**Hand-over after the customer visit: robotic pool cleaner**

The customer is a consumer brand for garden and pool goods. It has no factory, so we design and build under its name. It wants a corded robot for private pools that families lower in themselves, for the middle of its range. Unit cost matters a great deal, but not at the price of returns. Volume is 100,000 a year.

What it must do:
- Clean floor, walls and waterline of pools up to 12 x 6 m and 5 m deep in a 2 h cycle, finding its own way.
- Draw 15 m³/h through its filter, and catch leaves as well as dust down to 25 µm.
- Hold at least 3 litres of debris, 1 kg wet, and keep it in when it stops. The owner empties it from above without reaching into the dirt.

Limits:
- At most 500 x 450 x 330 mm, and 8.5 kg without cable, to suit the carton and the owner's back.
- It is lifted out by one hand grip while still full of water: 150 N on the grip. It should drain by itself as it comes up.
- IP68 at 5 m, in chlorinated water and strong sun.

What it must fit:
- The brand's poolside supply: 29 V DC, 180 W, with its own button and timer.
- Its floating two-core cable: 18 m long, 7 mm thick. People will pull the robot by it.

Owners change worn running and scrubbing parts themselves, with a screwdriver.

Our side: own toolroom, moulding hall, assembly lines and test tanks. Regular suppliers cover sheet metal, castings, turned parts, extrusions, rubber, foam, springs, electronics, motors and cable.

---

At the limit of the brief the pool has 72 m² of floor and 180 m² of wall. A brush 268 mm wide moving at 0.19 m/s sweeps about 365 m² in two hours. That is 1.4 passes at full depth, and about three in a pool 1.5 m deep. I take that speed.

## One drive motor, and jets to steer

Four bare wheels would still need drive carried over the 328 mm between the axles. A toothed track does that job and gives grip along its length, so I choose tracks.

The next choice is one drive motor or two. A second motor of the same size adds 0.7 kg and brings the rated draw to 245 W, which the supply can't give. Two half-size motors would fit, but they cost a second shaft seal, flange and bridge. I use one motor, on the right. The right track turns the right rear wheel, and the rear roller carries the torque across to the left track. Both tracks therefore always run alike, and water jets have to steer. This is the biggest compromise in the design.

The tracks can never ask for more than their grip. Flooded, on land, that is 150 N x 0.8 = 120 N. The gear motor gives 2.7 N m at 110 rpm. Its 12-tooth pinion runs in a 50-tooth ring gear inside the front wheel, so the track gets 2.7 x 50/12 / 0.068 = 165 N, or about 130 N after a fifth is lost. At its 3.2 N m peak it is 157 N, which leaves 37 N over the grip to turn the brush, so the tracks slip before the motor stalls.

At that peak the pinion's teeth see 3.2 / 0.0135 = 237 N. At module 2.25 and 18 mm width that is about 24 MPa, against acetal's yield of some 65 MPa; their wear and fatigue are to be tested. A profile shift of 0.4 keeps 12 teeth free of undercut, which needs 0.3. The shaft sees 252 N sideways and is rated for 300 N, which the supplier must confirm at the pinion's middle, 36 mm from the motor's face.

A second pinion in the same ring gear drives the front brush at 110 rpm. Its tips move at 0.46 m/s, so they scrub rather than roll. The rear roller turns at 55 rpm and is a brush too. The front fins reach 2.5 mm below the tracks and the rear ones 7.8 mm. Until they fold, the robot stands on them, 0.9 degrees tail up.

The tracks are TPU, stretched 0.6 mm in radius onto their wheels, so there is no tensioner. Wheels, bushes and pinions are acetal and run wet.

## Water in at the belly, out at the lid

A pump ahead of the filter would keep the body under pressure, but every leaf would pass an impeller with 1 mm of tip gap. I put the pump behind the filter. The price is a body under suction whose shells have no gaskets, only gaps kept to about half a millimetre.

Water enters a 22 x 160 mm slot, lifts a rubber flap that later keeps the dirt in, and rises into the basket. A coarse cage of about 3.4 litres with 100 µm mesh hangs inside four fine panels of 20 µm. The panels leave 0.07 m² open, so 15 m³/h would cross them at 60 mm/s. The basket lifts out by a bail, and its hinged floor empties cage and basket together.

The impeller is 70 mm across and sits on a 2,800 rpm motor with 0.27 N m. Above it a hood swings 32 degrees each way inside the manifold. Its skirts end 80 degrees from the crown and the side ducts begin at 48, so a full swing just opens one side. The same swing carries most of the hood's window past the throat of the upward chimney.

At 13.5 m³/h the upward jet leaves through about 2,460 mm² at 1.5 m/s and pushes with 5.7 N. With two thirds of the flow, a side duct of about 1,000 mm² gives 6 N if it runs full and nearer 10 N if the jet contracts. At 65 mm from the middle of the wheelbase that is 0.4 to 0.65 N m, which is little for slewing two locked tracks: under the 20 N that folds the fins, they resist with about 20 x 0.8 x 0.2 = 3.2 N m, as their whole length must slide, on average 0.2 m from the robot's middle.

## Keeping 5 m of water out

Both large motors and the board share one box of glass-filled PP. At 5 m the pressure is 49 kPa, or about 1.2 kN on the cover. It presses the joint shut, so at depth the eleven acetal clips only have to squeeze the O-ring: a 3 mm cord in a 2.3 mm groove, 23%. Near the surface, though, air warmed from 20 to 70 °C pushes outward with 17 kPa, or 0.4 kN. Whether the clips hold that as they creep must be worked out. Ribs 9 mm high stiffen the cover. The two shafts have 8 x 16 x 7 lip seals, and 49 kPa is about all that an ordinary lip seal takes on a slow shaft. At the pump's 2,800 rpm it takes about 20 kPa.

The board senses both motor currents and carries the gyro. Its plugs can't be swapped. The cable plugs into the cover, loops under a screwed clamp on the tub's floor and leaves through a slit grommet, so a pull ends at the clamp. The leads to both cover sockets have slack for service.

## Shells, moulds and build

At this volume nearly every piece is moulded. The outer shells are ASA for the sun, with 2.5 mm walls, and 3 mm in the frame that carries the grip. Walls lean for draft, and faces where mould halves shut on each other lean about 4 degrees. The brush tubes are sawn from extruded PVC, and the ballast from stainless bar. Motors, seals, sockets, screws and mesh are bought.

The grip lies ahead of the frame's screws. For a level lift, moments about the rear pair give 150 x 316/180 = 263 N on the front pair, or 132 N a screw. Each bites 11 mm into its boss, so the thread sees a shear stress of about 1 MPa.

The motor unit is built and closed first, with pump duct, hood and manifold on its cover. It goes into the tub, then cable, nose, basket and upper body. Brushes, pinions and wheels follow, each track going on together with its two wheels. The side panels snap on last. Foam floats sit high and ballast low, so that it should land on its tracks. The nose has a lamp window, with no lamp behind it.

## Against the hand-over note

- **Size:** met, about 446 x 402 x 296 mm over tracks, fins and panels.
- **Mass:** met, 7.5 kg without cable.
- **Flow of 15 m³/h through the filter:** missed. I estimate 13 to 14 m³/h at the pump, with 40 to 50% of it entering by the seams. That leaves about 6.5 to 8.5 m³/h through the filter. Sealing the seams is the first improvement to make, but for a small vent at the top, or trapped air will keep the robot afloat. The pump falls short too, so impeller and passages must be reworked for 15 m³/h within the supply's power.
- **Leaves, and dust to 25 µm:** to be tested. Large leaves must fold to pass the 22 mm slot. The mesh is 20 µm, but the water that enters by the seams isn't filtered.
- **3 litres, emptied from above:** met, 3.4 litres. Whether floor and clasp hold the 1 kg, and how well the flap keeps dirt in, is to be tested.
- **Pool in 2 h:** the area is met on paper, with 45% over for overlaps and turns. Finding its own way isn't shown: the controller's program must be worked out and tried in a pool. Steering is missed: each track needs its own half-size motor, the left one where the board now sits, and the rear roller must no longer couple them. The hood and the side ducts can then go.
- **Walls and waterline:** to be tested. Folding the fins takes an estimated 20 N. The jet gives under 6 N, and suction must supply the other 14 N. If a sum can't show that, the fins must be softer or shorter. Grip sets the limit here, not torque.
- **150 N on the grip:** to be tested. The screws' threads carry it easily, at 1 MPa against the 20 MPa or more that shears ASA, but the grip, the bosses and the tub's posts are unproven, as is draining through the rear and side flaps.
- **IP68 at 5 m:** missed on paper at the pump's shaft, which needs a seal rated for this depth and speed. The drive's seal has nothing in hand, so it should change too. The whole is to be tested, the shaft seals above all.
- **Chlorine and sun:** to be tested. Acetal dislikes heavy chlorine doses.
- **180 W:** missed at full load. The rated currents take 108 + 67 + 2.5 = 178 W, which leaves 2 W for losses in board and cable. Even with 1.5 mm² cores the cable alone loses 6.2² x 0.42 = 16 W. At the drive's 3.4 A limit it is 192 W before losses, so the controller must ease the drive whenever the total reaches 6.2 A. Under water the drive has torque to spare, as 20 N of press gives the tracks only 20 x 0.8 = 16 N of grip. Motor heat in the closed box is to be tested; a thermistor slows both motors at 70 °C.
- **18 m cable:** met; its clamp is to be pull-tested.
- **Owner's repairs:** missed. One screw holds each wheel, and the brush skins unbutton. But the side panels' catches are square and sit inside the tub, out of a screwdriver's reach, so screws from outside must replace them.
- **Unit cost:** not costed, nor is the life of motors and seals known, on which returns hang. Both must be settled before release.

The model that follows has none of these changes yet. Steering, flow, shaft seals, power, side panels, unit cost and the life of motors and seals all hold up its release to you.

design.py (build123d, millimetres) builds the pieces and their assembly, and ends with product, the parts list, where each made piece names the folder of its shop programs. Its other words: bodies: what moves as one, the first standing still; joins: how the copies of a body hold; joints: a tree, each at 0 in the pose drawn; flexible: thin and springy; stops: copies that meet at the end of a range; couples: gears, screws, belts and cables; rolls: how it runs on the floor; springs: their two ends; cables: drawn only; order: each copy with the way it comes from, and how far; show: about six seconds of the product at work; set: formed after fitting; along: threaded on before the wire is fixed; limbs: a latch, tab or flap that bends as part of its piece; carries: the load of its use; yearly: how many are made in a year; spec: the ratings, loads, sizes and flows of such a product; drives: what moves each axis; tools: tool points with their payload. Part 1 of 4:

FILE: design.py
"""Tracked robotic pool cleaner. x runs from the front wheels' axis to the rear, z is up, the drive is on the right (+y)."""

import math
from functools import cache

from build123d import *


WALL = 2.5
DRAFT = 0.7
SHUT_OFF = 4  # degrees, where the halves of a mould shut on each other
ROOT = 1.2  # radius of the inside corners between walls
FAR = 400  # reach of trimming bodies

# Track: a toothed loop with one lug outside to two teeth inside
TRACK_PITCH = 10.2
TRACK_TEETH, FRONT_TEETH, REAR_TEETH = 96, 42, 20
BELT, LUG_HEIGHT, TOOTH_HEIGHT = 2.5, 3.5, 4
TRACK_Y, TRACK_WIDTH, TOOTH_WIDTH = 162, 35, 21
TRACK_STRETCH = 0.6  # the wheels are so much larger in radius than the moulded loop, which they keep taut
FRONT_R, REAR_R = (n * TRACK_PITCH / math.tau for n in (FRONT_TEETH, REAR_TEETH))
FRONT_Z, REAR_Z = (r + BELT / 2 + LUG_HEIGHT for r in (FRONT_R, REAR_R))
WHEELBASE = 327.6
TRACK_SLOPE = 2 * math.atan((FRONT_R - REAR_R) / WHEELBASE)
# From the front axis to the first lug on the floor; the lugs lie symmetric about the line of centres
TRACK_PHASE = (24 * TRACK_PITCH - FRONT_R * (math.pi + TRACK_SLOPE)) / 2
LEAD_IN = 1.2  # on the teeth of track, wheels and pinions
WHEEL_Y = TRACK_Y + 1  # inner edge of all four wheels

# Ring gear in the front wheel, and its two pinions
MODULE, PINION_TEETH, RING_TEETH, SHIFT, BACKLASH = 2.25, 12, 50, 0.4, 0.35
TOOTH_ROOT = 0.7  # radius at the foot of the pinions' teeth
PINION_WIDTH, PINION_SOCKET = 18, 11
MESH = MODULE * (RING_TEETH - PINION_TEETH) / 2
DRIVE_ANGLE, BRUSH_ANGLE = 36, 236  # round the wheel's axis, from the rear over the top
DRIVE_X, BRUSH_X = (MESH * math.cos(math.radians(a)) for a in (DRIVE_ANGLE, BRUSH_ANGLE))
DRIVE_Z, BRUSH_Z = (FRONT_Z + MESH * math.sin(math.radians(a)) for a in (DRIVE_ANGLE, BRUSH_ANGLE))

# Plain bearings
PLAY = 0.3  # on diameter
STUB_D, STUB_Y, STUB_END = 28, 158, 186
BUSH_D, FRONT_BUSH_FLANGE, FRONT_BUSH_LENGTH = 33, 39, STUB_END - STUB_Y - 0.15
REAR_JOURNAL, REAR_BUSH_D, REAR_BUSH_Y, REAR_THRUST_Y, REAR_HEX = 26, 33, 147, 147.9, 22
BRUSH_JOURNAL, BRUSH_HEX, BEARING_D, BEARING_COLLAR, BEARING_Y = 12, 10, 18, 24, 153.5

# Rollers: tube diameter, half length, fin tip radius, fins round, fins along
FRONT_ROLLER = (40, 134, 40, 18, 11)  # its soft fins reach 2.5 below the tracks, and scrub as they bend
REAR_ROLLER = (50, 143, 45, 16, 11)  # its fins stand out beyond the tracks too
TUBE_WALL, SKIN, SLIT, TUBE_NOTCH, NOTCH_LENGTH = 2, 2, 1.8, 6, 20
BUTTONS = [(place, turn) for place in range(-105, 106, 42) for turn in (-14, 14)]  # of a brush, on both sides of its seam

# Side panels
PANEL_Y, PANEL_DEPTH, PANEL_FRONT_R, PANEL_REAR_R, PANEL_RIM = 191.5, 9.6, 64, 30.4, 7.5
PANEL_LENGTH = math.hypot(WHEELBASE, FRONT_Z - REAR_Z)
PANEL_POSTS = [(x, side * y) for x, y in ((94, 31), (224, 18)) for side in (1, -1)]
PANEL_CLIPS = ((78, -1), (240, 1))  # place along the panel, and the way that the catch faces
SOCKET_END = 175

# Thread-forming screws, A4 stainless: (diameter, pilot hole, clearance hole)
SCREW, PILOT, CLEAR = 4.2, 3.3, 4.6
SMALL_SCREW, SMALL_PILOT, SMALL_CLEAR = 3.5, 2.8, 3.9
BOSS = 8.4
PIN, PIN_GRIP, PIN_RUN = 3, 2.92, 3.25  # pins, the holes that their ridges bite into, and those that they turn in

# Skins. Each ring is the right half of a closed curve, from the front centre to the rear centre.
FRAME_CREASE = [(-62, 0, 165), (-57, 60, 165), (-36, 115, 165), (1, 143, 164), (45, 157, 160), (96, 167, 153), (142, 170, 149),
                (204, 166, 160), (259, 158, 168), (308, 141, 176), (340, 104, 180), (351, 53, 179), (354, 0, 179)]
FRAME_RINGS = [
    FRAME_CREASE,
    [(-53, 0, 192), (-49, 55, 192), (-30, 108, 192), (5, 136, 192), (47, 149, 189), (98, 156, 184), (144, 157, 181),
     (204, 150, 188), (257, 138, 194), (303, 120, 199), (330, 89, 201), (339, 46, 201), (341, 0, 201)],
    [(-36, 0, 232), (-33, 49, 232), (-20, 101, 232), (8, 132, 232), (52, 142, 231), (100, 146, 228), (145, 146, 226),
     (203, 138, 229), (255, 126, 231), (298, 109, 233), (324, 82, 234), (333, 42, 234), (335, 0, 234)],
    [(-16, 0, 268), (-14, 43, 268), (-7, 92, 268), (16, 124, 268), (58, 133, 267), (102, 136, 265), (145, 135, 264),
     (202, 128, 265), (253, 117, 266), (295, 101, 267), (319, 76, 267), (328, 39, 267), (330, 0, 267)],
    [(11, 0, 302), (12, 35, 302), (18, 71, 302), (36, 101, 302), (68, 118, 302), (105, 123, 302), (145, 123, 302),
     (200, 117, 302), (250, 107, 302), (290, 92, 302), (313, 70, 302), (322, 36, 302), (324, 0, 302)]]
FRAME_WALL, FRAME_EDGE = 3, 5
FRAME_TOP = [(-40, 250), (-14, 282), (6, 300, 28), (59, 267), (130, 223.4, 50), (370, 234.9)]  # seen from the side
FRAME_SEAM = [(-50, 275), (-15, 271, 20), (0, 257, 60), (19, 235, 200), (89, 143, 14), (90, 131)]  # under the handle and down along the nose
FRAME_HEM = [(136, 122.5, 50), (305, 164, 150), (370, 168)]
FRAME_OPENING = [(25, 0, 300), (30, 70, 80), (54, 123, 40), (112, 140, 150), (215, 129, 300), (290, 105, 50), (316, 76, 40), (319, 0, 500)]
WELL_EDGE = [(-30, 121.8), *(c[:2] for c in FRAME_OPENING[2:3]), FRAME_OPENING[3], FRAME_OPENING[4][:2]]  # between frame and top cover
BULKHEAD_X, SHUT = 38.5, 0.35  # SHUT: gap between shells that keep the pump's suction in
FRAME_SCREWS = [(141, 159.5, 140.5, 126.5), (321, 101, 179.5, 166)]  # x, y, top of the post, seat of the head

NOSE_RINGS = [
    [(-55, 0, 85), (-52, 45, 85), (-44, 90, 85), (-30, 128, 85), (-7, 153, 85), (30, 168, 85), (70, 172, 85), (120, 170, 85), (160, 100, 85), (170, 0, 85)],
    [(-53, 0, 113), (-50, 45, 113), (-42, 91, 113), (-30, 128, 113), (-6, 152, 113), (30, 166, 113), (70, 170, 113), (120, 168, 113), (160, 99, 113), (169, 0, 113)],
    [(-45, 0, 143), (-42, 45, 143), (-36, 90, 143), (-26, 127, 143), (-2, 151, 143), (32, 162, 143), (70, 166, 143), (120, 164, 143), (159, 97, 143), (168, 0, 143)],
    [(-34, 0, 172), (-32, 44, 172), (-27, 87, 172), (-18, 122, 172), (3, 146, 172), (36, 155, 172), (71, 158, 172), (120, 156, 172), (158, 93, 172), (167, 0, 172)],
    [(-22, 0, 198), (-20, 42, 198), (-16, 82, 198), (-8, 115, 198), (12, 137, 198), (41, 144, 198), (73, 149, 198), (120, 147, 198), (157, 88, 198), (166, 0, 198)]]
NOSE_Z = 214  # the top cover stands on it
NOSE_SHOULDER = [(-5, 0), (-3, 37), (3, 72), (15, 100), (33, 118), (52, 132), (78, 141), (120, 140), (152, 84), (160, 0)]
NOSE_HEM = [(-100, 94), (-38.5, 94, 30), (-22.5, 120), (0, 149.5, 18), (95, 130.5)]
NOSE_OPENING = [(2, 0, 180), (12, 70, 120), (46, 118), (64, 128)]
NOSE_SCREWS = [(-14, 80, 168, 164), (72, 157, 141, 136.5)]  # x, y, top of the post, seat of the head
LAMP_Z, LAMP_WIDTH, LAMP_HEIGHT = 115, 56, 5

# Top cover and lid share one dome. Columns: foot (x, y), how far the wall leans toward the apex, how full the shoulder is.
DOME_APEX = (108, 282.5)
DOME_COLUMNS = [(-5, 0, 0.54, 2.6), (-3, 37, 0.54, 2.4), (3, 72, 0.51, 1.9), (15, 100, 0.43, 1.35), (33, 118, 0.3, 1.05), (55, 133, 0.17, 0.88), (92, 143, 0.07, 0.78),
                (145, 145, 0.04, 0.85), (203, 137, 0.03, 1.2), (255, 124, 0.03, 1.8), (297, 106, 0.025, 2.6), (321, 80, 0.02, 3.4), (328, 41, 0.015, 4), (329, 0, 0.015, 4)]
DOME_FALL = 0.085  # of the crown toward the rear
LID_SEAM = [(76, 0), (76, 47), (100, 53, 8), (105, 108, 150), (132, 158)]
SEAM = 0.6  # gap between two shells
SCOOP, SCOOP_Z, SCOOP_DRAFT = [(149, 73, 20), (264, 57, 20), (264, 170), (149, 170)], 249, 35
OUTLET_AT, OUTLET_TILT, OUTLET_SIZE = (300, 263), 21, (50, 100)
LID_PIVOT, LID_RANGE = (326, 208), 100
HINGE_Y, HINGE_THICK, HINGE_R, HINGE_PIN, HINGE_STOP = 64, 4.4, (26.8, 39.6), 5, 317.5  # goose-neck arms
HINGE_FOOT, HINGE_SCREWS = 4, [(277, HINGE_Y + y) for y in (-7, 7)]
LINER_Z, LINER_SEAT, LINER_SCREWS = 237, 252, [(x, y) for x in (165, 245) for y in (-27, 27)]
LATCH_PIVOT, LATCH_FRONT, LATCH_HALF, LATCH_RANGE, SHELF_Z = (71, 272), 55, 47, 12, 260
LATCH_LUG_Y, LATCH_PROUD, HOOK_Z = 20, 1.5, 257.2
COIL_WIRE, COIL_R, COIL_TURNS, COIL_PITCH, COIL_LEGS = 0.8, 2.1, 6, 1, ((16, 18), (11, 1.5))  # legs: length and rise
COVER_SCREW = (134, 124, 231)  # x, y, seat; under the lid
COVER_HEM = [(39, 212), (54, 228, 30), (74, 234, 60), (105, 233), (140, 233)]  # blunts the cover's edge beside the frame
COVER_HOOK_Y, COVER_HOOK_WIDTH, COVER_HOOK_CATCH = 33.5, 14, 0.75  # under the nose's ledge
COVER_TAB = (0, 20)  # two tabs in slots of that ledge keep the hooks in their catch
CABLE_AT, CABLE_D = (13, -60, 231), 7

# Side grilles
GRILLE = [(77, 242, 13), (140, 217, 14), (136, 190, 40), (113, 153, 15), (57, 201, 15)]
GRILLE_FACE = ((98, 157, 200), (-0.035, 1, 0.255))  # a point, and the normal
GRILLE_RIM, SLAT_ANGLE, SLAT_PITCH, SLATS = 4, 60, 7.9, 8
BRANCH_X, BRANCH_Z, BRANCH_END, BRANCH_WALL = (78, 120), (180, 216), 128, 2.1  # the manifold's side ducts
BRANCH_BARBS = (87, 111)
BRANCH_FLOOR = [(BRANCH_X[1], 190), (94, BRANCH_Z[0]), (BRANCH_X[0], 193.7)]

# Chassis
TUB_Y, FLOOR_Z, TUB_ROOT = 149, 14, 1.5
FLOOR_TOP = FLOOR_Z + WALL
TUB_PLAN = [(-41, 0, 380), (-22, 114, 40), (13, TUB_Y, 8), (250, TUB_Y, 10), (306, 131, 45), (322, 0, 500)]
TUB_RIM = [(-80, 142), (-15, 142), (0, 148.6), (13, 148), (89, 136), (136, 128, 40), (301, 168), (380, 174)]
FRONT_ARCH, REAR_ARCH = 43.5, 47.5  # round the rollers
RIB_PITCH, ARM_X = 6.5, 274
GATE_PIP = (132, 0, 8.4)  # the sprue is cut off at its tip
CHEEK_R, CHEEK_Y, CHEEK_RIM = 64.5, 151.3, 159
WEB_Z = 138  # top of the web between cheek and front wall
HOLDER_SCREWS = (BRUSH_X - 17.5, BRUSH_X + 17.5)
HOLDER_X, HOLDER_RIB_PITCH = (-56, 3), 11.7
INTAKE_X, INTAKE, THROAT_Z = 196, (22, 160), 46
VALVE_X, VALVE_Y, VALVE_Z = (152, 210), 118, 74  # the side pockets, with drain valves
VALVE_SCREWS, VALVE_PLUGS, VALVE_FACE, VALVE_WINDOW, VALVE_RIB = [(166, 77.5), (196, 77.5)], [(160, 136), (160, 144)], 159, (26, 62), 8.5
DRAIN_HALF, DRAIN_ARC, DRAIN_PLUGS = 88, (162, 108), [(308, y) for y in range(-75, 76, 30)]
DRAIN_AT = (WHEELBASE + 1.5, REAR_Z + 17)  # over the flap the rear arch is struck from here, which leaves it 7 to 16 to swing clear of the brush
SKIRT_X, SKIRT_PLUGS = (146, 238), [(x, y) for x in (150, 234) for y in (-100, -60, -20, 20, 60, 100)]
PLUG_D = 4
BALLAST_X, BALLAST, BALLAST_Z, BALLAST_SCREWS = 254, (25, 180, 6), 24, (-50, 50)
SIDE_FLOAT, SIDE_FLOAT_TOP = (190, 130, 92), 180  # its post, and its own top
CLAMP_AT, CLAMP_SPAN, CLAMP_THICK, CLAMP_BITE = (48, -128, 36), 19, 4, 1.2  # anchors the cable to the floor; its underside
CLAMP_SCREWS = [(CLAMP_AT[0], CLAMP_AT[1] + s * CLAMP_SPAN / 2) for s in (1, -1)]
SPRING_AT, SPRING_D, SPRING_Z = [(162, 86), (226, 86)], 15, 19

# Motor unit
BOX_X, BOX_Y, BOX_R, BOX_Z, WELL_Z = (3, 123), 98, 35, (68, 132), 27
BOX_WALL, WELL_D = 3, 75
FLANGE, FLANGE_THICK, COVER_THICK = 8.5, 4, 3.5
COVER_TOP = BOX_Z[1] + COVER_THICK
BOX_LEGS, LEG_Z = [(x, y) for x in (56, 106) for y in (-72, 72)], 48
COVER_RIB = COVER_TOP + 9
BOX_CLIPS = [*((BOX_X[0] - FLANGE, y, 180) for y in (-34, 4, 42)), *((BOX_X[1] + FLANGE, y, 0) for y in (-45, 45)), (63, -BOX_Y - FLANGE, -90), (74.5, BOX_Y + FLANGE, 90),
             *((x + (BOX_R + FLANGE) * math.cos(math.radians(a)), math.copysign(BOX_Y - BOX_R, a) + (BOX_R + FLANGE) * math.sin(math.radians(a)), a)
               for x, turns in ((BOX_X[0] + BOX_R, (-135, 162)), (BOX_X[1] - BOX_R, (-45, 45))) for a in turns)]  # x, y, outward
NECK_D, NECK_BORE, GEAR_FACE, NECK_EARS, EAR_R = 56, 48, 136, (-5, 238), 33
GEAR_D, GEAR_LENGTH, GEAR_PCD, GEAR_BOSS, GEAR_PLATE, SHAFT_D = 42, 117, 32, (25, 2.5), 5, 8
PUMP_X, PUMP_D, PUMP_LENGTH, PUMP_PCD, PUMP_BOSS = 83, 63, 88, 45, (20, 1.5)
SEAL_D, SEAL_WIDTH = 16, 7  # lip seal 8 x 16 x 7, DIN 3760: its seat is 16 H8, and it is made 0.2 larger
SCREW_SEAL, FEED_SEAL = (7.7, 1.15), (12.7, 0.75)  # recesses for the O-rings under the motors' screws and the servo's socket
PILOT_D, CROSS_PIN, CROSS_PIN_Z = 21, 16, 2.5  # the flange's spigot in the tub's wall; the pin that drives the pinion
BOARD_AT, BOARD, BOARD_HOLES = (64, -63, 84), (84, 50, 1.6), [(x, y) for x in (-36, 36) for y in (-19, 19)]
BOARD_CORNER = 4
POUCH = (36, 20, 12.8)  # desiccant, fenced in under the board
BOARD_PLUGS = {"supply": (-33, -5, 3.96), "drive": (-10.3, 19.7, 3), "pump": (17, 17, 5), "hood": (2, 20, 2.5)}  # first pin and pitch
SOCKET_AT, FEED_AT, FLOAT_POST = (30, -70), (22, -35), (30, 68)
IMPELLER_Z, IMPELLER_D, DUCT_D = 158, 70, 72  # the water enters between the cover's ribs and the duct's lip
HOOD_Z, HOOD_R, HOOD_X, HOOD_RANGE = 180, 50.5, (45, 121), 32
HOOD_ARC, HOOD_END_ARC, THROAT = 80, 60, 14  # from the crown to its skirts' edges and its end walls' edges; half width of its window and the chimney's throat
FRONT_THROAT = 23  # the same ahead of the side ducts
CASE_X, CASE_R = (41, 125), 53.5  # pump duct and manifold
DUCT_POSTS, TRAY_Z = [(52, 60), (52, -60), (129.5, 30), (129.5, -30)], 172
TROUGH_Y, TROUGH_Z = 38.5, 157
CHIMNEY_Z, CHIMNEY_X, CHIMNEY_HALF = 252, (91, 123), 31
SERVO_D, SERVO_X, SERVO_PLUG, LEAD_D, LEAD_PITCH = 22, (0, 37), 28, 1.2, 2

# Filter basket, round its own origin in the middle of its underside
BASKET_AT, BASKET, BASKET_HEIGHT, COLLAR_HEIGHT = (203, 0, 34), (130, 226), 178, 193
WINDOW_Z, LONG_WINDOW, SHORT_WINDOW = (20, 170), 192, 96
INLET_X, INLET_Z = INTAKE_X - BASKET_AT[0], 24
CAGE_WALL, RIVET_GRIP, RIVET_HOLE = 1.8, 6.2, 3.1
FLOOR_PIVOT, HANDLE_Z, CLASP_Z = (70.2, 6.5), 186, 17


# ---------------------------------------------------------------- shapes that many pieces share

VIA = "via"


def outline(corners):
    """A closed wire on XY. A corner is (x, y), (x, y, radius) if it is rounded, or (x, y, VIA) for the middle of an arc."""
    spots = [Vector(*c[:2]) for c in corners]
    runs = []
    for k, corner in enumerate(corners):
        before, here, after = spots[k - 1], spots[k], spots[(k + 1) % len(spots)]
        if len(corner) == 2:
            runs.append([here])
        elif corner[2] == VIA:
            runs.append([before, here, after])
        else:
            u, v = (before - here).normalized(), (after - here).normalized()
            half = math.acos(u.dot(v)) / 2
            reach, rise = corner[2] / math.tan(half), corner[2] / math.sin(half) - corner[2]
            runs.append([here + u * reach, here + (u + v).normalized() * rise, here + v * reach])
    edges = []
    for run, following in zip(runs, runs[1:] + runs[:1]):
        if len(run) == 3:
            edges.append(Edge.make_three_point_arc(*run))
        if (run[-1] - following[0]).length > 1e-5:
            edges.append(Edge.make_line(run[-1], following[0]))
    return Wire(edges)


def prism(corners, z0, z1, draft=DRAFT):
    """The outline, true at z0, drawn to z1 and narrowing on the way (widening with a negative draft)."""
    wire = corners if isinstance(corners, Wire) else outline(corners)
    solid = Solid.extrude(Face(Pos(0, 0, z0) * wire), (0, 0, z1 - z0))
    if not draft:
        return solid
    sides = [f for f in solid.faces() if abs(f.normal_at().Z) < 0.5]
    return solid.draft(sides, Plane((0, 0, z0), z_dir=(0, 0, z1 - z0)), draft)


def across(corners, y0, y1, draft=0):
    """A side outline (x, z), drawn from y0 to y1."""
    return Plane.XZ.location * prism(corners, -y0, -y1, draft)


def along(corners, x0, x1, draft=0):
    """A front outline (y, z), drawn from x0 to x1."""
    return Plane.YZ.location * prism(corners, x0, x1, draft)


def rect(x0, x1, y0, y1, r=0):
    return [(x, y, r) if r else (x, y) for x, y in ((x0, y0), (x1, y0), (x1, y1), (x0, y1))]


def disc(x, y, d):
    return Wire([Edge.make_circle(d / 2, Plane((x, y, 0)))])


def polar(r, degrees, x=0, y=0):
    return (x + r * math.cos(math.radians(degrees)), y + r * math.sin(math.radians(degrees)))


def hexagon(flats):
    return [polar(flats / math.sqrt(3), 60 * k) for k in range(6)]


def both(half):
    """An outline that is symmetric about y = 0, from its right half."""
    return [*half, *((c[0], -c[1], *c[2:]) for c in reversed(half) if c[1])]


def pad(x0, x1, y0, y1, z0, z1, r=0, draft=DRAFT):
    return prism(rect(x0, x1, y0, y1, r), z0, z1, draft)


def block(x0, x1, y0, y1, z0, z1):
    return pad(x0, x1, y0, y1, z0, z1, draft=0)


def peg(x, y, z0, z1, d, draft=DRAFT):
    return prism(disc(x, y, d), z0, z1, draft)


def spun(profile):
    """A section (r, z) turned about z."""
    return Solid.revolve(Face(Plane.XZ.location * outline(profile)), 360, Axis.Z)


def pair(*solids):
    """The solids on the right side, and their mirror images on the left."""
    return [*solids, *(s.mirror(Plane.XZ) for s in solids)]


def cut(*solids):
    add(list(solids), mode=Mode.SUBTRACT)


def level_with(edges, z):
    """Those of the edges that lie flat at this height."""
    return [edge for edge in edges if all(abs((edge @ t).Z - z) < 0.01 for t in (0, 0.4, 1))]


def gear(teeth, root, tip, thicker):
    """Involute outline, 20 degrees, with a tooth on +x; thicker is added to the tooth at the pitch circle."""
    angle, pitch = math.radians(20), MODULE * teeth / 2
    base = pitch * math.cos(angle)
    involute = lambda a: math.tan(a) - a
    middle = (math.pi / 2 + 2 * SHIFT * math.tan(angle)) / teeth + thicker / (2 * pitch) + involute(angle)
    half = lambda r: math.degrees(middle - involute(math.acos(min(base / r, 1))))
    waist, corners = (root + tip) / 2, []
    for k in range(teeth):
        a = 360 * k / teeth
        corners += [polar(root, a - half(root)), (*polar(waist, a - half(waist)), VIA), polar(tip, a - half(tip)),
                    polar(tip, a + half(tip)), (*polar(waist, a + half(waist)), VIA), polar(root, a + half(root))]
    return corners


# ---------------------------------------------------------------- tracks and wheels; z is the axis and points outward

def teardrop(front, rear, length=PANEL_LENGTH):
    """Two circles on x, and their tangents."""
    a = math.degrees(math.acos((front - rear) / length))
    return [polar(front, a), (-front, 0, VIA), polar(front, -a), polar(rear, -a, length), (length + rear, 0, VIA), polar(rear, a, length)]


def on_track(s):
    """The place at s along the track's pitch line, from under the front axis rearward; its y points into the loop."""
    rear_wrap = REAR_R * (math.pi - TRACK_SLOPE)
    length = 2 * WHEELBASE + rear_wrap + FRONT_R * (math.pi + TRACK_SLOPE)
    s = s * length / (TRACK_TEETH * TRACK_PITCH) % length
    if s < WHEELBASE:
        centre, r, turn, run = (0, FRONT_Z), FRONT_R, 0, s
    elif s < WHEELBASE + rear_wrap:
        centre, r, turn, run = (WHEELBASE, REAR_Z), REAR_R, (s - WHEELBASE) / REAR_R, 0
    elif s < 2 * WHEELBASE + rear_wrap:
        centre, r, turn, run = (WHEELBASE, REAR_Z), REAR_R, math.pi - TRACK_SLOPE, s - WHEELBASE - rear_wrap
    else:
        centre, r, turn, run = (0, FRONT_Z), FRONT_R, (s - length) / FRONT_R, 0
    return Pos(*centre) * Rot(0, 0, math.degrees(turn)) * Pos(run, -r)


LINE_OF_CENTRES = Pos(0, FRONT_Z) * Rot(0, 0, -math.degrees(TRACK_SLOPE / 2))


def track_loop(out):
    return LINE_OF_CENTRES * outline(teardrop(FRONT_R + out, REAR_R + out))


def make_track():
    """One for both sides, turned over for the left; z = 0 is the middle of its width. It is moulded as it lies on its wheels, not as a ring"""
    half, top, tip, short = TRACK_WIDTH / 2, -BELT / 2 - LUG_HEIGHT, BELT / 2 + TOOTH_HEIGHT, TOOTH_WIDTH / 2
    lug = prism([(-3.8, -0.6), (-1.3, top), (-0.6, top), (0, top + 0.7), (0.6, top), (1.3, top), (3.8, -0.6)], -half, half, 0)
    lug &= along([(0, -half), (-BELT / 2, -half), (top, 1.5 - half), (top, half - 1.5), (-BELT / 2, half), (0, half)], -5, 5)
    tooth = prism([(-1.9, 0.6), (1.9, 0.6), (1, tip), (-1, tip)], -short, short, 0)
    tooth &= along([(0, -short), (tip - 2 * LEAD_IN, -short), (tip, 2 * LEAD_IN - short), (tip, short), (0, short)], -5, 5)
    with BuildPart() as track:
        add(prism(track_loop(BELT / 2), -half, half, 0))
        cut(prism(track_loop(-BELT / 2), -half, half, 0))
        places = [on_track(TRACK_PHASE + k * TRACK_PITCH) for k in range(TRACK_TEETH)]
        add([*(p * lug for p in places[::2]), *(p * Pos(0, 0, half - 0.5 - short) * tooth for p in places)])
    return track.part


def sprocket(teeth, pitch_r):
    """Outline of a wheel with grooves for the track's teeth, one groove on +x."""
    tip, root = pitch_r - BELT / 2 + TRACK_STRETCH, pitch_r - BELT / 2 - TOOTH_HEIGHT - 0.4
    mouth, floor, corners = math.degrees(3 / tip), math.degrees(1.9 / root), []
    for k in range(teeth):
        a = 360 * k / teeth
        corners += [polar(tip, a - mouth), (*polar(root, a - floor), ROOT), (*polar(root, a + floor), ROOT), polar(tip, a + mouth), (*polar(tip, a + 180 / teeth), VIA)]
    return corners


def sprocket_lead_in(pitch_r):
    """Taken off the wheel's inner edge, so that it draws the track up onto its rim."""
    rim = pitch_r - BELT / 2 + TRACK_STRETCH
    return spun([(rim - 1.5 * LEAD_IN, -LEAD_IN), (rim + 1, -LEAD_IN), (rim + 1, 2 * LEAD_IN + 2)])


WHEEL_WEB, WHEEL_FLANGE = 19, 21.5  # where web and flange begin


def wheel_window():
    return [polar(50, -24), (50, 0, VIA), polar(50, 24), (34, 12), (27, 0, VIA), (34, -12)]


def make_front_wheel():
    ring = MODULE * RING_TEETH / 2
    flange, face, tips = FRONT_R - BELT / 2 - 0.7, WHEEL_FLANGE + WALL, ring - MODULE * (0.9 - SHIFT)
    bore = (BUSH_D + PLAY) / 2
    with BuildPart() as wheel:
        add(prism(sprocket(FRONT_TEETH, FRONT_R), WHEEL_FLANGE, 0, 0.55))
        add(spun([(50, WHEEL_FLANGE), (flange, WHEEL_FLANGE), (flange, face - 0.8), (flange - 0.8, face), (50, face)]))
        cut(prism(gear(RING_TEETH, tips, ring + MODULE * (1.2 + SHIFT), BACKLASH), 0, WHEEL_WEB, 0.55))
        cut(peg(0, 0, face, WHEEL_FLANGE, 124, 20), sprocket_lead_in(FRONT_R), peg(0, 0, 0, 2 * LEAD_IN, 2 * (tips + LEAD_IN), 45))
        with PolarLocations(ring + 3.4, RING_TEETH, 180 / RING_TEETH):
            cut(peg(0, 0, 0, WHEEL_WEB - 1, 2.3, 0.55))  # cores out each tooth's root
        add(spun([(bore - 1, -2.8), (bore + 2.4, -2.8), (bore + 2.7, WHEEL_WEB), (bore + 2.6, 22.8), (bore - 1, 22.8)]))
        fillet(wheel.edges(Select.NEW).group_by(Axis.Z)[0], ROOT)
        cut(spun([(0, -3), (bore + 0.6, -3), (bore, -2.2), (bore - 0.25, 23), (0, 23)]))
        with PolarLocations(0, 4):
            cut(prism(wheel_window(), WHEEL_FLANGE, WHEEL_WEB, 0))
        with PolarLocations(0, 4, 45):
            add(pad(bore + 2, 62, -0.8, 0.8, WHEEL_FLANGE, 22.7))
    return wheel.part


def make_front_bush():
    """Flanged, with two lugs that enter the stub's grooves."""
    length, bore, r = FRONT_BUSH_LENGTH, (STUB_D + PLAY) / 2, BUSH_D / 2
    with BuildPart() as bush:
        add(spun([(bore + 0.5, 0), (FRONT_BUSH_FLANGE / 2, 0), (FRONT_BUSH_FLANGE / 2, 2), (r, 2), (r - 0.26, length - 0.6), (r - 0.8, length), (bore - 0.27, length), (bore, 0.5)]))
        with PolarLocations(0, 2):
            add(pad(bore - 2, bore + 1, -1.4, 1.4, length, length - 6))
    return bush.part


def make_wheel_disc():
    """Keeps the front wheel on; its spigot is keyed in the stub."""
    with BuildPart() as keeper:
        add(spun([(CLEAR / 2, -5), (7, -5), (7, -3), (11, -3), (11.1, 0), (22, 0), (22, 1.7), (21.2, WALL), (5.4, WALL), (5, -2.5), (CLEAR / 2, -2.5)]))
        cut(spun([(7.3, -5), (8.8, -5), (8.8, 0), (7.3, 0)]))
        with PolarLocations(0, 2, 90):
            add(pad(10, 13.3, -1.4, 1.4, 0, -3))
    return keeper.part


REAR_HEX_Y, REAR_HEX_END = 172, 184


def make_rear_wheel():
    flange, face = REAR_R - BELT / 2 - 0.7, WHEEL_FLANGE + WALL
    mouth, floor = REAR_HEX_Y - WHEEL_Y, REAR_HEX_END - WHEEL_Y
    with BuildPart() as wheel:
        add(prism(sprocket(REAR_TEETH, REAR_R), WHEEL_FLANGE, 0, 0.55))
        add(spun([(0, WHEEL_FLANGE), (flange, WHEEL_FLANGE), (flange, face - 0.8), (flange - 0.8, face), (0, face)]))
        cut(peg(0, 0, 0, floor, 49), sprocket_lead_in(REAR_R))
        add(prism(hexagon(REAR_HEX + 5.6), floor, mouth))
        fillet(level_with(wheel.edges(), floor), ROOT)
        cut(prism(hexagon(REAR_HEX + 0.15), mouth, floor, 0.55), prism(hexagon(REAR_HEX + 1.2), mouth, mouth + 0.6, 45))
        fillet(wheel.faces().filter_by(Plane.XY).sort_by_distance((0, 0, floor))[0].edges(), 0.5)  # clears the chamfer on the adapter's hexagon
        cut(peg(0, 0, floor, face, CLEAR, 0))
        with PolarLocations(7.2, 6):
            cut(peg(0, 0, floor, face, 3.6, 0))
    return wheel.part


def make_rear_bush():
    """Ribbed outside; two tall ribs key it in the slot of the chassis arm."""
    length, bore, r = REAR_HEX_Y - 0.4 - REAR_BUSH_Y, (REAR_JOURNAL + PLAY) / 2, REAR_BUSH_D / 2
    with BuildPart() as bush:
        add(spun([(bore + 0.5, 0), (r - 1.3, 0), (r - 1.05, length - 2), (r + 2, length - 2), (r + 2, length), (bore - 0.24, length), (bore, 0.5)]))
        with PolarLocations(0, 12):
            add(prism([(r - 2, -1.4), (r - 0.1, -1.4), (r - 0.1, 1.4), (r - 2, 1.4)], length - 2, 1, 0.55))
        with PolarLocations(0, 2, -42, 168):
            add(pad(r - 2, r + 1.8, -1.3, 1.3, length - 2, 8))
    return bush.part


def pinion_blank(pockets):
    root, tip = (MODULE * (PINION_TEETH / 2 + SHIFT + v) for v in (-1.2, 0.9))
    with BuildPart() as pinion:
        with BuildSketch(mode=Mode.PRIVATE) as teeth:
            add(Face(outline(gear(PINION_TEETH, root, tip, 0))))
            fillet([corner for corner in teeth.vertices() if math.hypot(corner.X, corner.Y) < root + 0.01], TOOTH_ROOT)
        add(prism(teeth.wire(), 0, PINION_WIDTH, 0.55))
        cut(spun([(tip - 2 * LEAD_IN, PINION_WIDTH), (tip, PINION_WIDTH), (tip, PINION_WIDTH - 2 * LEAD_IN)]))
        cut(peg(0, 0, PINION_WIDTH, PINION_SOCKET + WALL, 17), peg(0, 0, PINION_SOCKET, PINION_WIDTH, CLEAR, 0))
        with PolarLocations(0, pockets):
            cut(prism([polar(7.3, -48), polar(9.7, -51), (9.7, 0, VIA), polar(9.7, 51), polar(7.3, 48), (7.3, 0, VIA)], 0, PINION_SOCKET))
    return pinion.part


def flatted(d, flat):
    """Section of a shaft with a flat toward +x."""
    x = flat - d / 2
    y = math.sqrt(d * d / 4 - x * x)
    return [(x, y), (-d / 2, 0, VIA), (x, -y)]


def make_drive_pinion():
    with BuildPart() as pinion:
        add(pinion_blank(2))
        cut(peg(0, 0, 0, PINION_SOCKET, SHAFT_D + 0.25, 0.55), peg(0, 0, 0, 0.5, SHAFT_D + 1.1, 45))
        cut(pad(-PIN / 2 - 0.08, PIN / 2 + 0.08, -CROSS_PIN / 2 - 0.2, CROSS_PIN / 2 + 0.2, 0, PINION_SOCKET, draft=0.55))
    return pinion.part


def make_brush_pinion():
    with BuildPart() as pinion:
        add(pinion_blank(3))
        cut(prism(hexagon(BRUSH_HEX + 0.15), 0, PINION_SOCKET, 0.55), prism(hexagon(BRUSH_HEX + 1), 0, 0.5, 45))
    return pinion.part


# ---------------------------------------------------------------- rollers

def roller_tube(roller):
    """Along x; a notch in each end takes the adapter's lug, and two rows of holes the brush's buttons."""
    d, half = roller[:2]
    with BuildPart() as tube:
        with BuildSketch(Plane.YZ):
            Circle(d / 2)
            Circle(d / 2 - TUBE_WALL, mode=Mode.SUBTRACT)
        extrude(amount=half, both=True)
        with BuildSketch():
            with Locations((-half, 0), (half, 0)):
                SlotOverall(2 * NOTCH_LENGTH, TUBE_NOTCH)
        extrude(amount=d, mode=Mode.SUBTRACT)
        with Locations(*(Rot(turn, 0, 0) * Pos(x, 0, d / 2) for x, turn in BUTTONS)):
            Cylinder(PLUG_D / 2, 4 * TUBE_WALL, mode=Mode.SUBTRACT)
    return tube.part


def make_front_tube():
    return roller_tube(FRONT_ROLLER)


def make_rear_tube():
    return roller_tube(REAR_ROLLER)


def roller_skin(roller):
    """A soft mat with rows of slit fins, which is wrapped round its tube and buttoned to it at the seam, on +x."""
    d, half, tip, rows, fins = roller
    root, chevron = d / 2 + SKIN, 1.2
    step = (2 * half + SLIT) / fins
    fin = prism([(root - 1, -1.1), (tip, -0.55), (tip, 0.55), (root - 1, 1.1)], 0, step - SLIT, 0)
    with BuildPart() as skin:
        add(spun([(d / 2, -half), (root, -half), (root, half), (d / 2, half)]))
        add([Rot(0, 0, 360 * (row + 0.5) / rows + chevron * (abs(k - fins // 2) - fins // 2 / 2)) * Pos(0, 0, k * step - half) * fin for row in range(rows) for k in range(fins)])
        add([Rot(0, 0, turn) * Pos(d / 2, 0, z) * Rot(0, -90, 0) * pull_plug(TUBE_WALL + 0.2) for z, turn in BUTTONS])
        cut(block(0, root + 1, -SLIT / 2, SLIT / 2, -half, half))
    return skin.part


def make_front_brush():
    return roller_skin(FRONT_ROLLER)


def make_rear_brush():
    return roller_skin(REAR_ROLLER)


PLUG_LENGTH, ADAPTER_FLANGE = 22, 3


def adapter_plug(roller):
    """The cup that goes into a tube, with its flange on z = 0, ribs that centre it, a lug that drives, and holes that flood and drain the tube."""
    d = roller[0]
    bore = d / 2 - TUBE_WALL
    with BuildPart() as plug:
        add(spun([(0, 0), (bore - 3.7, 0, ROOT), (bore - 3.4, -PLUG_LENGTH), (bore - 2.1, -PLUG_LENGTH), (bore - 1.6, 1 - PLUG_LENGTH), (bore - 1.3, 0, 1),
                  (d / 2 + 4, 0), (d / 2 + 4, ADAPTER_FLANGE, 1.5), (0, ADAPTER_FLANGE)]))
        with PolarLocations(0, 8, 22.5):
            add(pad(bore - 2.5, bore - 0.02, -1, 1, 0, 2 - PLUG_LENGTH, draft=0.55))
        add(pad(bore - 2.5, d / 2 - 0.25, 0.1 - TUBE_NOTCH / 2, TUBE_NOTCH / 2 - 0.1, 0, TUBE_NOTCH / 2 - NOTCH_LENGTH, draft=0.55))
        with PolarLocations(bore - 6, 8):
            cut(*(peg(0, 0, 0, z, 4, -DRAFT) for z in (ADAPTER_FLANGE, -ROOT)))
    return plug.part


def make_rear_adapter():
    """A ring on its flange runs against the chassis arm, which keeps it home in the tube."""
    shoulder, end = (y - REAR_ROLLER[1] for y in (REAR_HEX_Y, REAR_HEX_END))
    r = REAR_JOURNAL / 2
    with BuildPart() as adapter:
        add(adapter_plug(REAR_ROLLER))
        add(spun([(0, ADAPTER_FLANGE), (r, ADAPTER_FLANGE), (r - 0.25, shoulder), (0, shoulder)]))
        fillet(level_with(adapter.edges(Select.LAST), ADAPTER_FLANGE), ROOT)
        add(spun([(20.2, 1), (22.6, 1), (22.4, REAR_THRUST_Y - REAR_ROLLER[1]), (20.4, REAR_THRUST_Y - REAR_ROLLER[1])]))
        fillet(level_with(adapter.edges(Select.LAST), ADAPTER_FLANGE), 0.8)
        add([prism(hexagon(REAR_HEX), shoulder, end - 0.5, 0.55), prism(hexagon(REAR_HEX - 0.2), end - 0.5, end, 45)])
        cut(spun([(0, 0), (r - 2.75, 0), (r - 3.1, shoulder - WALL, ROOT), (0, shoulder - WALL)]), peg(0, 0, end, shoulder - WALL, PILOT, 0.55))
        with PolarLocations(7.2, 6):
            cut(peg(0, 0, end, shoulder, 5))
    return adapter.part


def brush_adapter(end):
    r, neck = BRUSH_JOURNAL / 2, BEARING_Y - 7.4 - FRONT_ROLLER[1]
    with BuildPart() as adapter:
        add(adapter_plug(FRONT_ROLLER))
        add(spun([(0, 1), (r + 2.6, 1), (r + 2.4, neck), (r + 0.07, neck, 0.6), (r - 0.09, end - 0.5), (r - 0.5, end), (0, end)]))
        fillet(level_with(adapter.edges(Select.LAST), ADAPTER_FLANGE), ROOT)
        cut(spun([(0, 0), (5.75, 0), (5.6, neck - WALL, ROOT), (3.2, neck - WALL), (3, end - WALL, ROOT), (0, end - WALL)]))
    return adapter.part


def make_short_adapter():
    return brush_adapter(BEARING_Y + 6.5 - FRONT_ROLLER[1])


def make_long_adapter():
    shoulder = WHEEL_Y - FRONT_ROLLER[1]
    with BuildPart() as adapter:
        add(brush_adapter(shoulder))
        add(prism(hexagon(BRUSH_HEX), shoulder - 1, shoulder + PINION_SOCKET, 0.55))
        cut(peg(0, 0, shoulder + PINION_SOCKET, shoulder - 4, PILOT, 0.55))
    return adapter.part


def make_brush_bearing():
    """Its collar lies in a groove of chassis and holder."""
    bore, r, collar = (BRUSH_JOURNAL + PLAY) / 2, BEARING_D / 2, BEARING_COLLAR / 2
    with BuildPart() as bearing:
        add(spun([(bore + 0.5, -7), (r - 0.1, -7), (r, -1.5), (collar, -1.5), (collar, 1.5), (r, 1.5), (r - 0.1, 7), (bore + 0.3, 7), (bore - 0.04, 6.6), (bore + 0.1, -6.6)]))
    return bearing.part


CLIP_THICK, CLIP_WIDTH, CLIP_CATCH = 3.2, 16, 0.92
CLIP_NOTCH = (146.6 - PANEL_Y, 150.4 - PANEL_Y)  # takes the tub's wall


def panel_body(inset):
    """The panel's outside, or with an inset the room inside it: a flat rim, and a bevel up to the field."""
    lip, top, rim = 6 - inset, PANEL_DEPTH - inset, PANEL_RIM + inset / 3
    with BuildPart() as body:
        add(prism(teardrop(PANEL_FRONT_R - inset, PANEL_REAR_R - inset), 0, lip, 2))
        fillet(body.edges().group_by(Axis.Z)[-1], 0.3 if inset else 1.2)
        add(prism(teardrop(PANEL_FRONT_R - rim, PANEL_REAR_R - rim), lip, top, 56))
        fillet(body.edges().group_by(Axis.Z)[-1], 8 - inset)
    return body.part


def panel_notch(x, way, reach=0):
    face = x + way * CLIP_THICK / 2
    return block(face - way * 1.3, face + way * (2 + reach), -CLIP_WIDTH, CLIP_WIDTH, *CLIP_NOTCH)


def make_side_panel():
    """x runs from the front axis to the rear one; both sides take the same panel."""
    back, shoulder = PANEL_DEPTH - WALL, SOCKET_END - PANEL_Y
    with BuildPart() as panel:
        add(panel_body(0))
        cut(panel_body(WALL))
        add([prism([(70, s * 33 - 0.7), (280, s * 12.5 - 0.7), (280, s * 12.5 + 0.7), (70, s * 33 + 0.7)], back + 1, 2.5) for s in (1, 0, -1)])
        with Locations(*PANEL_POSTS):
            add(spun([(0, back + 1), (5.2, back + 1), (4.9, shoulder), (4.2, shoulder), (4.1, shoulder - 9.4), (3.6, shoulder - 10), (0, shoulder - 10)]))
            cut(peg(0, 0, shoulder - 10, back, 5.4, 0.55))
        for x, way in PANEL_CLIPS:
            tip = CLIP_NOTCH[0] - 6
            add(pad(x - CLIP_THICK / 2 - 0.2, x + CLIP_THICK / 2 + 0.2, -CLIP_WIDTH / 2, CLIP_WIDTH / 2, back + 1, tip, draft=0.55))
            cut(panel_notch(x, way), across([(x + way * 0.1, tip), (x + way * 3, tip), (x + way * 3, tip + 9)], -CLIP_WIDTH, CLIP_WIDTH))
    return panel.part


# ---------------------------------------------------------------- shells, drawn where they stand on the robot

def ring(half):
    points = both(half)
    start = len(half) - 1
    return Wire([Edge.make_spline(points[start:] + points[:start], periodic=True, parameters=list(range(len(points) + 1)))])


def lofted(*bands):
    """A solid through rings, smooth within each band and creased between bands."""
    wires = [[ring(r) for r in band] for band in bands]
    faces = [f for band in wires for f in Shell.make_loft(band, ruled=len(band) == 2).faces()]
    return Solid(Shell([Face(wires[0][0]), *faces, Face(wires[-1][-1])])).fix()


def moved_in(rings, depth, level=True):
    """The rings, moved inward by depth square to their surface; level keeps each point at its height."""
    result = []
    for j, half in enumerate(rings):
        points, row = [Vector(p) for p in both(half)], []
        for k in range(len(half)):
            round_ = points[(k + 1) % len(points)] - points[k - 1]
            up = Vector(rings[min(j + 1, len(rings) - 1)][k]) - Vector(rings[max(j - 1, 0)][k])
            normal = round_.cross(up).normalized()
            flat = Vector(normal.X, normal.Y, 0)
            p = points[k] + (flat * (depth / flat.length ** 2) if level or j == 0 else normal * depth)
            row.append((p.X, p.Y if half[k][1] else 0, p.Z))
        result.append(row)
    return result


def at_height(half, z):
    return [(p[0], p[1], z) for p in half]


def raised(line, dz, dx=0):
    return [(c[0] + dx, c[1] + dz, *c[2:]) for c in line]


def over(line, half=FAR):
    """All that lies above a line in the side view."""
    return across([*line, (line[-1][0], FAR), (line[0][0], FAR)], -half, half)


def under(line, half=FAR):
    return across([*line, (line[-1][0], -50), (line[0][0], -50)], -half, half)


def screw_boss(x, y, seat, top):
    """A boss that hangs down to its seat, with the pilot hole."""
    return peg(x, y, seat, top, BOSS - 0.6, -0.55) - peg(x, y, seat, top, PILOT, 0.55)


@cache
def frame_body(inset=0):
    rings = moved_in(FRAME_RINGS, inset) if inset else FRAME_RINGS
    hem = at_height(moved_in([at_height(rings[0], 0), at_height(rings[0], 1)], -1)[0], 110)
    return lofted([hem, rings[0]], rings)


def frame_below():
    return under([*FRAME_SEAM, *FRAME_HEM]) + block(-100, FRAME_SEAM[0][0] + 1, -FAR, FAR, -50, 275)


HINGE_CHEEKS = [sorted(HINGE_Y + s * (HINGE_THICK / 2 + v) for v in (0.2, 3.2)) for s in (1, -1)]


def hinge_forks():
    """Under the frame's rim; they come down over an arm's two pins."""
    (x, z), r = LID_PIVOT, HINGE_PIN / 2 + 0.15
    slot = across([(x - r - 0.4, z - 3), (x + r + 0.1, z - 3), (x + r, z), (x, z + r, VIA), (x - r, z)], 0, FAR)
    return [pad(HINGE_STOP + 0.3, x + 14, *ys, 232, z - r, draft=0.55) - slot for ys in HINGE_CHEEKS]


def hinge_posts():
    """On the tub's rim; they close the forks from below."""
    x, z = LID_PIVOT
    side = across([(x - 7, 160), (x + 12, 160), (x + 2.5, z), (x - 4, z)], 0, FAR)
    return [pad(x - 8, x + 13, y0 + 0.1, y1 - 0.1, 169, z - HINGE_PIN / 2 - 0.25, draft=0.55) & side for y0, y1 in HINGE_CHEEKS]

def make_hinge_arm():
    """A goose neck that swings round the frame's rim, until its shoulder meets that; its origin is on the lid's axis."""
    (inner, outer), top, half = HINGE_R, LINER_Z - LID_PIVOT[1], HINGE_THICK / 2
    front, stop = HINGE_SCREWS[0][0] - LID_PIVOT[0] - 5, HINGE_STOP - LID_PIVOT[0]
    shut = lambda x, z: tuple((Rot(0, 0, LID_RANGE) * Pos(x, z)).position)[:2]
    side = [(-13.4, top), (front, top), (front, top - HINGE_FOOT), polar(outer, 178), (*polar(outer, 210), VIA), polar(outer, 242), shut(-2.4, -3.2), (*shut(3.3, -2.3), VIA), shut(1.6, 3.7),
            shut(stop, 19), shut(stop, math.sqrt(inner ** 2 - stop ** 2)), (*polar(inner, 165), VIA), polar(inner, 120)]
    with BuildPart() as arm:
        add(across(side, -half, half))
        for s in (1, -1):
            add(across(rect(front, -19, top - HINGE_FOOT - 0.08, top + 1), 0, s * 12, 0.55) & block(-FAR, FAR, -FAR, FAR, 0, top))
            add(across(disc(0, 0, HINGE_PIN), 0, s * (half + 3.4), 0.55))
        cut(*(peg(x - LID_PIVOT[0], y - HINGE_Y, top, top - 6, SMALL_CLEAR, 0) for x, y in HINGE_SCREWS))
        cut(*pair(across(disc(0, 0, 1.8), 0, 6, -0.55)))
    return arm.part


def shrunk(corners, by):
    """A convex outline, moved inward."""
    spots = [Vector(*c[:2]) for c in corners]
    result = []
    for k, corner in enumerate(corners):
        u, v = ((spots[j % len(spots)] - spots[k]).normalized() for j in (k - 1, k + 1))
        p = spots[k] + (u + v).normalized() * (by / math.sin(math.acos(u.dot(v)) / 2))
        result.append((p.X, p.Y, *(r - by for r in corner[2:])))
    return result


def grille_hole():
    return across(shrunk(GRILLE, -0.35), 170, 134, 0.6) - prism(both(raised(WELL_EDGE, 3.2)), 200, 260, 0)


def frame_curtain():
    """Inside each arm of the handle: a wall down to the top cover's edge and one across to the nose, which shut the body there"""
    edge = [(BULKHEAD_X, WELL_EDGE[1][1] - 0.2), *WELL_EDGE[1:]]
    wall = prism([*raised(edge, -0.15), *reversed(raised(edge, 2.85))], 285, 210, 0.55)
    wall &= over([(BULKHEAD_X - 1, NOSE_Z + SHUT), (45, NOSE_Z + SHUT), (60, 227), (75, 231), (116, 231)])
    return wall, pad(BULKHEAD_X - 0.2, BULKHEAD_X + 2.9, edge[0][1] + 1, 160, 285, 195, draft=0.55) - Pos(0, SHUT, SHUT) * nose_body()


@cache
def frame_shell():
    """Before its lower edge and the grilles' openings are cut."""
    x, y, seat = COVER_SCREW
    with BuildPart() as room:
        add(frame_body(FRAME_WALL))
        cut(over([(-100, 246.5), *raised(FRAME_TOP, -3.2)]))
        fillet(room.edges(Select.NEW), FRAME_EDGE - FRAME_WALL)
        for sx, sy, foot, _ in FRAME_SCREWS:
            cut(*pair(screw_boss(sx, sy, foot, 215)))
        cut(*pair(*frame_curtain(), *hinge_forks()))
    with BuildPart() as frame:
        add(frame_body())
        cut(over([(-100, 250), *FRAME_TOP]))
        skin = frame.faces().filter_by(GeomType.BSPLINE).sort_by(Axis.Z)[-1]
        fillet([edge for edge in skin.edges() if edge.bounding_box().min.Z > 215], FRAME_EDGE)
        cut(prism(both(FRAME_OPENING), 215, FAR, 0))
        cut(room.part)
        cut(*pair(block(310, HINGE_STOP, HINGE_CHEEKS[1][1], HINGE_CHEEKS[0][0], 225, 240)))
        add(pair(pad(x - 6, x + 6, y - 4.5, 145, seat - 10, seat - 7, 3), peg(x, y, seat - 12, seat, 7.6)))
        cut(*pair(peg(x, y, seat, seat - 12, SMALL_PILOT, 0.55)))
    return frame.part


def make_frame():
    """The dark band round the body, which rises to the handle."""
    with BuildPart() as frame:
        add(frame_shell())
        cut(frame_below(), *pair(grille_hole()))
    return frame.part


@cache
def nose_body(inset=0):
    rings, shoulder = NOSE_RINGS, [NOSE_RINGS[-1], at_height(NOSE_SHOULDER, NOSE_Z)]
    if inset:
        rings = moved_in(rings, inset)
        rings[-1] = at_height(rings[-1], rings[-1][0][2] - inset * 0.4)
        shoulder = [rings[-1], at_height(moved_in(shoulder, inset * 0.55)[1], NOSE_Z - inset)]
    return lofted(rings[:2], rings[1:], shoulder)  # creased at the chin and at the shoulder


def nose_behind():
    """What the frame takes; the ledge reaches back between its arms."""
    top, knee, foot = raised(FRAME_SEAM[3:], 0, -SEAM)
    side = [top[:2], knee, foot, (foot[0], 80), (200, 80), (200, 250), (top[0], 250)]
    return across(side, -200, 200) - pad(-100, 66, -133, 133, NOSE_Z + 1, 70, draft=-SHUT_OFF)


def nose_opening():
    return prism(both([*NOSE_OPENING, (200, NOSE_OPENING[-1][1])]), 190, 250, 0)


def nose_below():
    return under([*NOSE_HEM, (200, 130)])


@cache
def nose_room():
    with BuildPart() as room:
        add(nose_body(WALL))
        for x, y, seat, _ in NOSE_SCREWS:
            cut(*pair(screw_boss(x, y, seat, 209)))
        x, y, seat, _ = NOSE_SCREWS[1]
        cut(*pair(pad(x - 0.7, x + 0.7, y + 2.5, 175, seat + 0.5, 190, draft=-0.55)))
    return room.part


def lamp_slot(gap, x0, x1):
    return along(rect(-LAMP_WIDTH / 2 - gap, LAMP_WIDTH / 2 + gap, LAMP_Z - LAMP_HEIGHT / 2 - gap, LAMP_Z + LAMP_HEIGHT / 2 + gap, LAMP_HEIGHT / 2 + gap - 0.1), x0, x1)


def lamp_face():
    return prism([(-110, -50), (-48.2, -50), (-51.7, 0, VIA), (-48.2, 50), (-110, 50)], LAMP_Z - 10, LAMP_Z + 10, 0)


def lamp_dimple():
    """The shallow eye round the lamp window."""
    eye = along([(-44, LAMP_Z), (0, LAMP_Z - 7, VIA), (44, LAMP_Z), (0, LAMP_Z + 7, VIA)], -100, -45)
    return eye & lamp_face()


def cable_slot(gap):
    """The cable is laid into the top cover through this slot, plug and all; a tongue of the nose fills it."""
    return CABLE_AT[1] - CABLE_D / 2 - gap, CABLE_AT[1] + CABLE_D / 2 + gap


def make_nose():
    x, y, z = CABLE_AT
    with BuildPart() as nose:
        add(nose_body())
        add((peg(x, y, z, 207, 29, -3) - peg(x, y, z, 207, 24.4)) & pad(-15, x, *cable_slot(0), z, 207, draft=-0.55))
        cut(lamp_dimple())
        cut(nose_room())
        cut(lamp_slot(0.05, -60, -45), peg(x, y, NOSE_Z - 5, NOSE_Z + 1, CABLE_D + 3, 0))
        cut(*pair(Pos(*COVER_TAB) * block(-1.2, 1.2, -3.5, 3.5, NOSE_Z - WALL - 1, NOSE_Z + 1)))
        cut(nose_below(), nose_behind(), nose_opening())
    return nose.part


def make_lamp_window():
    with BuildPart() as window:
        add(lamp_slot(0, -52, -49))
        cut(lamp_face())
    return window.part


@cache
def dome(inset=0):
    """Each column is a conic from its foot to the apex."""
    apex, top = DOME_APEX
    rings = []
    for t in (0, 0.04, 0.09, 0.16, 0.25, 0.36, 0.5, 0.64, 0.75, 0.84, 0.91, 0.96, 0.99):
        row = []
        for x, y, lean, full in DOME_COLUMNS:
            weights = ((1 - t) ** 2, 2 * t * (1 - t) * full, t * t)
            out, up = (weights[0] + weights[1] * (1 - lean)) / sum(weights), 1 - weights[0] / sum(weights)
            px = apex + (x - apex) * out
            fall = DOME_FALL * (math.hypot(max(px - apex - 15, 0), 40) - 40) * 1.35
            row.append((px, y * out, NOSE_Z + (top - NOSE_Z - fall) * up))
        rings.append(row)
    if inset:
        rings = moved_in(rings, inset, level=False)
        rings[0] = at_height(rings[0], NOSE_Z - 0.5)
    rings[-1] = at_height(rings[-1], top - inset)
    return lofted(rings)


def behind_seam(shift, draft=0):
    """The lid's share of the dome, grown by shift."""
    half = [(c[0] - shift, c[1] + shift * bool(c[1]), *c[2:]) for c in LID_SEAM[1:]]
    return prism(both([*half, (FAR, half[-1][1])]), 200, 320, draft)


def scoop(grown):
    with BuildPart() as hollow:
        add(prism(shrunk(SCOOP, -grown * 0.52), SCOOP_Z - grown, 295, -SCOOP_DRAFT))
        fillet(hollow.edges().group_by(Axis.Z)[0], 12 + grown)
    return hollow.part


OUTLET_PLANE = Pos(OUTLET_AT[0], 0, OUTLET_AT[1]) * Rot(0, OUTLET_TILT, 0)


def outlet_pad(inset, z0, z1, draft):
    length, width = (v / 2 - inset for v in OUTLET_SIZE)
    return pad(-length, length, -width, width, z0, z1, 14 - inset, draft)


def outlet_hump(inset):
    return OUTLET_PLANE * outlet_pad(inset * 0.6, -inset, -22, -26)


def outlet_window():
    return OUTLET_PLANE * outlet_pad(4, 1, -WALL - 1, 23)


def lid_below():
    """Under the lid's lower edge: the frame's rim, which it must clear behind as it swings."""
    return under([(60, 236), *raised([(112, 234.5), *FRAME_TOP[4:5]], SHUT), (318, 232.8), (323, 233.9), (FAR, 233.9)])


@cache
def lid_body(inset=0):
    with BuildPart() as body:
        add(dome(inset))
        cut(*pair(scoop(inset)))
        crown = body.faces().filter_by(GeomType.BSPLINE).sort_by(SortBy.AREA)[-1]
        fillet([edge for edge in crown.edges() if (edge @ 0.5).Z > 240 and abs((edge @ 0.5).Y) > 30], 8 - inset)
        add(outlet_hump(inset))
        fillet(body.edges(Select.NEW), 6 + inset)
    return body.part


def lid_room():
    """Less the bosses for liner and hinge arms, and the ribs behind the arms and the latch's lugs."""
    (lx, lz), seats = LATCH_PIVOT, [*((x, y, LINER_SEAT) for x, y in LINER_SCREWS), *((x, s * y, LINER_Z + WALL) for x, y in HINGE_SCREWS for s in (1, -1))]
    with BuildPart() as room:
        add(lid_body(WALL))
        cut(*(peg(x, y, z, 290, 7, -0.55) - peg(x, y, z, 290, SMALL_PILOT, 0.55) for x, y, z in seats))
        cut(*pair(pad(268, 330, HINGE_Y - 0.7, HINGE_Y + 0.7, LINER_Z + WALL, 270, draft=-0.55),
                  across([(lx + 4, lz - 2), (lx + 8, lz - 2), (lx + 16, lz + 8), (lx + 16, 290), (lx + 4, 290)], LATCH_LUG_Y, LATCH_LUG_Y + 4)))
    return room.part


def lid_eyes():
    x, z = LATCH_PIVOT
    lug = [(x, z + 3.4), (x - 3.4, z, VIA), (x, z - 3.4), (x + 8, z - 2), (x + 8, z + 3.4)]
    return pair(across(lug, LATCH_LUG_Y, LATCH_LUG_Y + 4))


def latch_hole(d, y0=-40, y1=40):
    return across(disc(*LATCH_PIVOT, d), y0, y1)


def make_lid():
    with BuildPart() as lid:
        add(lid_body())
        cut(lid_room())
        add(behind_seam(0), mode=Mode.INTERSECT)
        cut(lid_below())
        add(lid_eyes())
        cut(outlet_window(), latch_hole(PIN_RUN))
    return lid.part


def make_outlet_grille():
    """z = 0 lies on the lid's hump."""
    length, width = (v / 2 - 8 for v in OUTLET_SIZE)
    with BuildPart() as grille:
        add([outlet_pad(1.5, 0, 1.4, 20), outlet_pad(4.6, 0, -WALL, 23)])
        cut(outlet_pad(7.5, 1.4, -WALL, 2))
        with GridLocations(7, 0, 4, 1):
            add(pad(-0.7, 0.7, -width - 1.5, width + 1.5, -WALL, 1.4, draft=1))
        add(pad(-length - 1.5, length + 1.5, -0.7, 0.7, -WALL, 1.4, draft=1))
    return grille.part


def latch_pocket(grown, lean):
    x, y = LATCH_FRONT - SEAM - grown, LATCH_HALF + SEAM + grown
    with BuildPart() as pocket:
        add(prism(both([(x, y + 0.3, 2 + grown), (76, y + 0.3), (110, y + 8.8)]), SHELF_Z - grown, 300, -lean))
        fillet(pocket.edges().group_by(Axis.Z)[0], ROOT + grown)
    return pocket.part


def cover_beside():
    """The frame's rim beside the top cover, with the gap between them."""
    rim = under([(-50, 280), (40, 280), *raised(FRAME_TOP[3:], SEAM)], 180)
    well = lambda gap: prism(both(raised(WELL_EDGE, -gap)), 200, 320, 0)
    return rim - well(SEAM) + ((rim & under(COVER_HEM)) - well(3))


def cover_below():
    """Under the top cover: the nose."""
    return block(-60, 380, -190, 190, 100, NOSE_Z + 0.02)


def cover_windows():
    x, y, seat = COVER_SCREW
    hooks = pair(block(LATCH_PIVOT[0] - SEAM, 86, LATCH_LUG_Y + 3, LATCH_LUG_Y + 9.6, 250, SHELF_Z + 1))
    slot = pad(-15, CABLE_AT[0], *cable_slot(0.3), CABLE_AT[2] + 1, 200, draft=-0.55)
    return [*hooks, slot, block(85, 140, -42, 42, 245, SHELF_Z + 1), peg(*CABLE_AT[:2], 222, 240, 16, 0), *pair(peg(x, y, seat - 1, seat + 5, SMALL_CLEAR, 0))]


def cover_step(grown, lean):
    """At the lid's seam the cover steps down to a tab, which takes its screw."""
    return prism(shrunk([(110.6, 118), (150, 118), (150, 131), (116.3, 131)], -grown), COVER_SCREW[2] + WALL - grown, 290, -lean)


def cover_behind():
    """The lid's share, but for the shelf under its tongue and the two tabs."""
    x, y, seat = COVER_SCREW
    kept = [block(0, 101, -54, 54, 190, SHELF_Z + 0.5), *pair(pad(100, x + 6, y - 6, y + 7, seat + WALL, seat - 2, 4, 0))]
    return behind_seam(0.05, -0.55).cut(*kept) + block(100, FAR, -55, 55, 200, 300)


def cover_body(inset=0, lean=DRAFT):
    x, y, z = CABLE_AT
    with BuildPart() as body:
        add(dome(inset))
        cut(latch_pocket(inset, max(lean, 1)))
        if inset == WALL:
            fillet(body.edges(Select.NEW), 1)
        add(peg(x, y, z - inset, NOSE_Z - 1, 29 - 2 * inset, -max(lean, 3)))
        cut(peg(x, y, z - inset, 290, 28.4 + 1.8 * inset, -8), *pair(cover_step(inset, lean)))
    return body.part
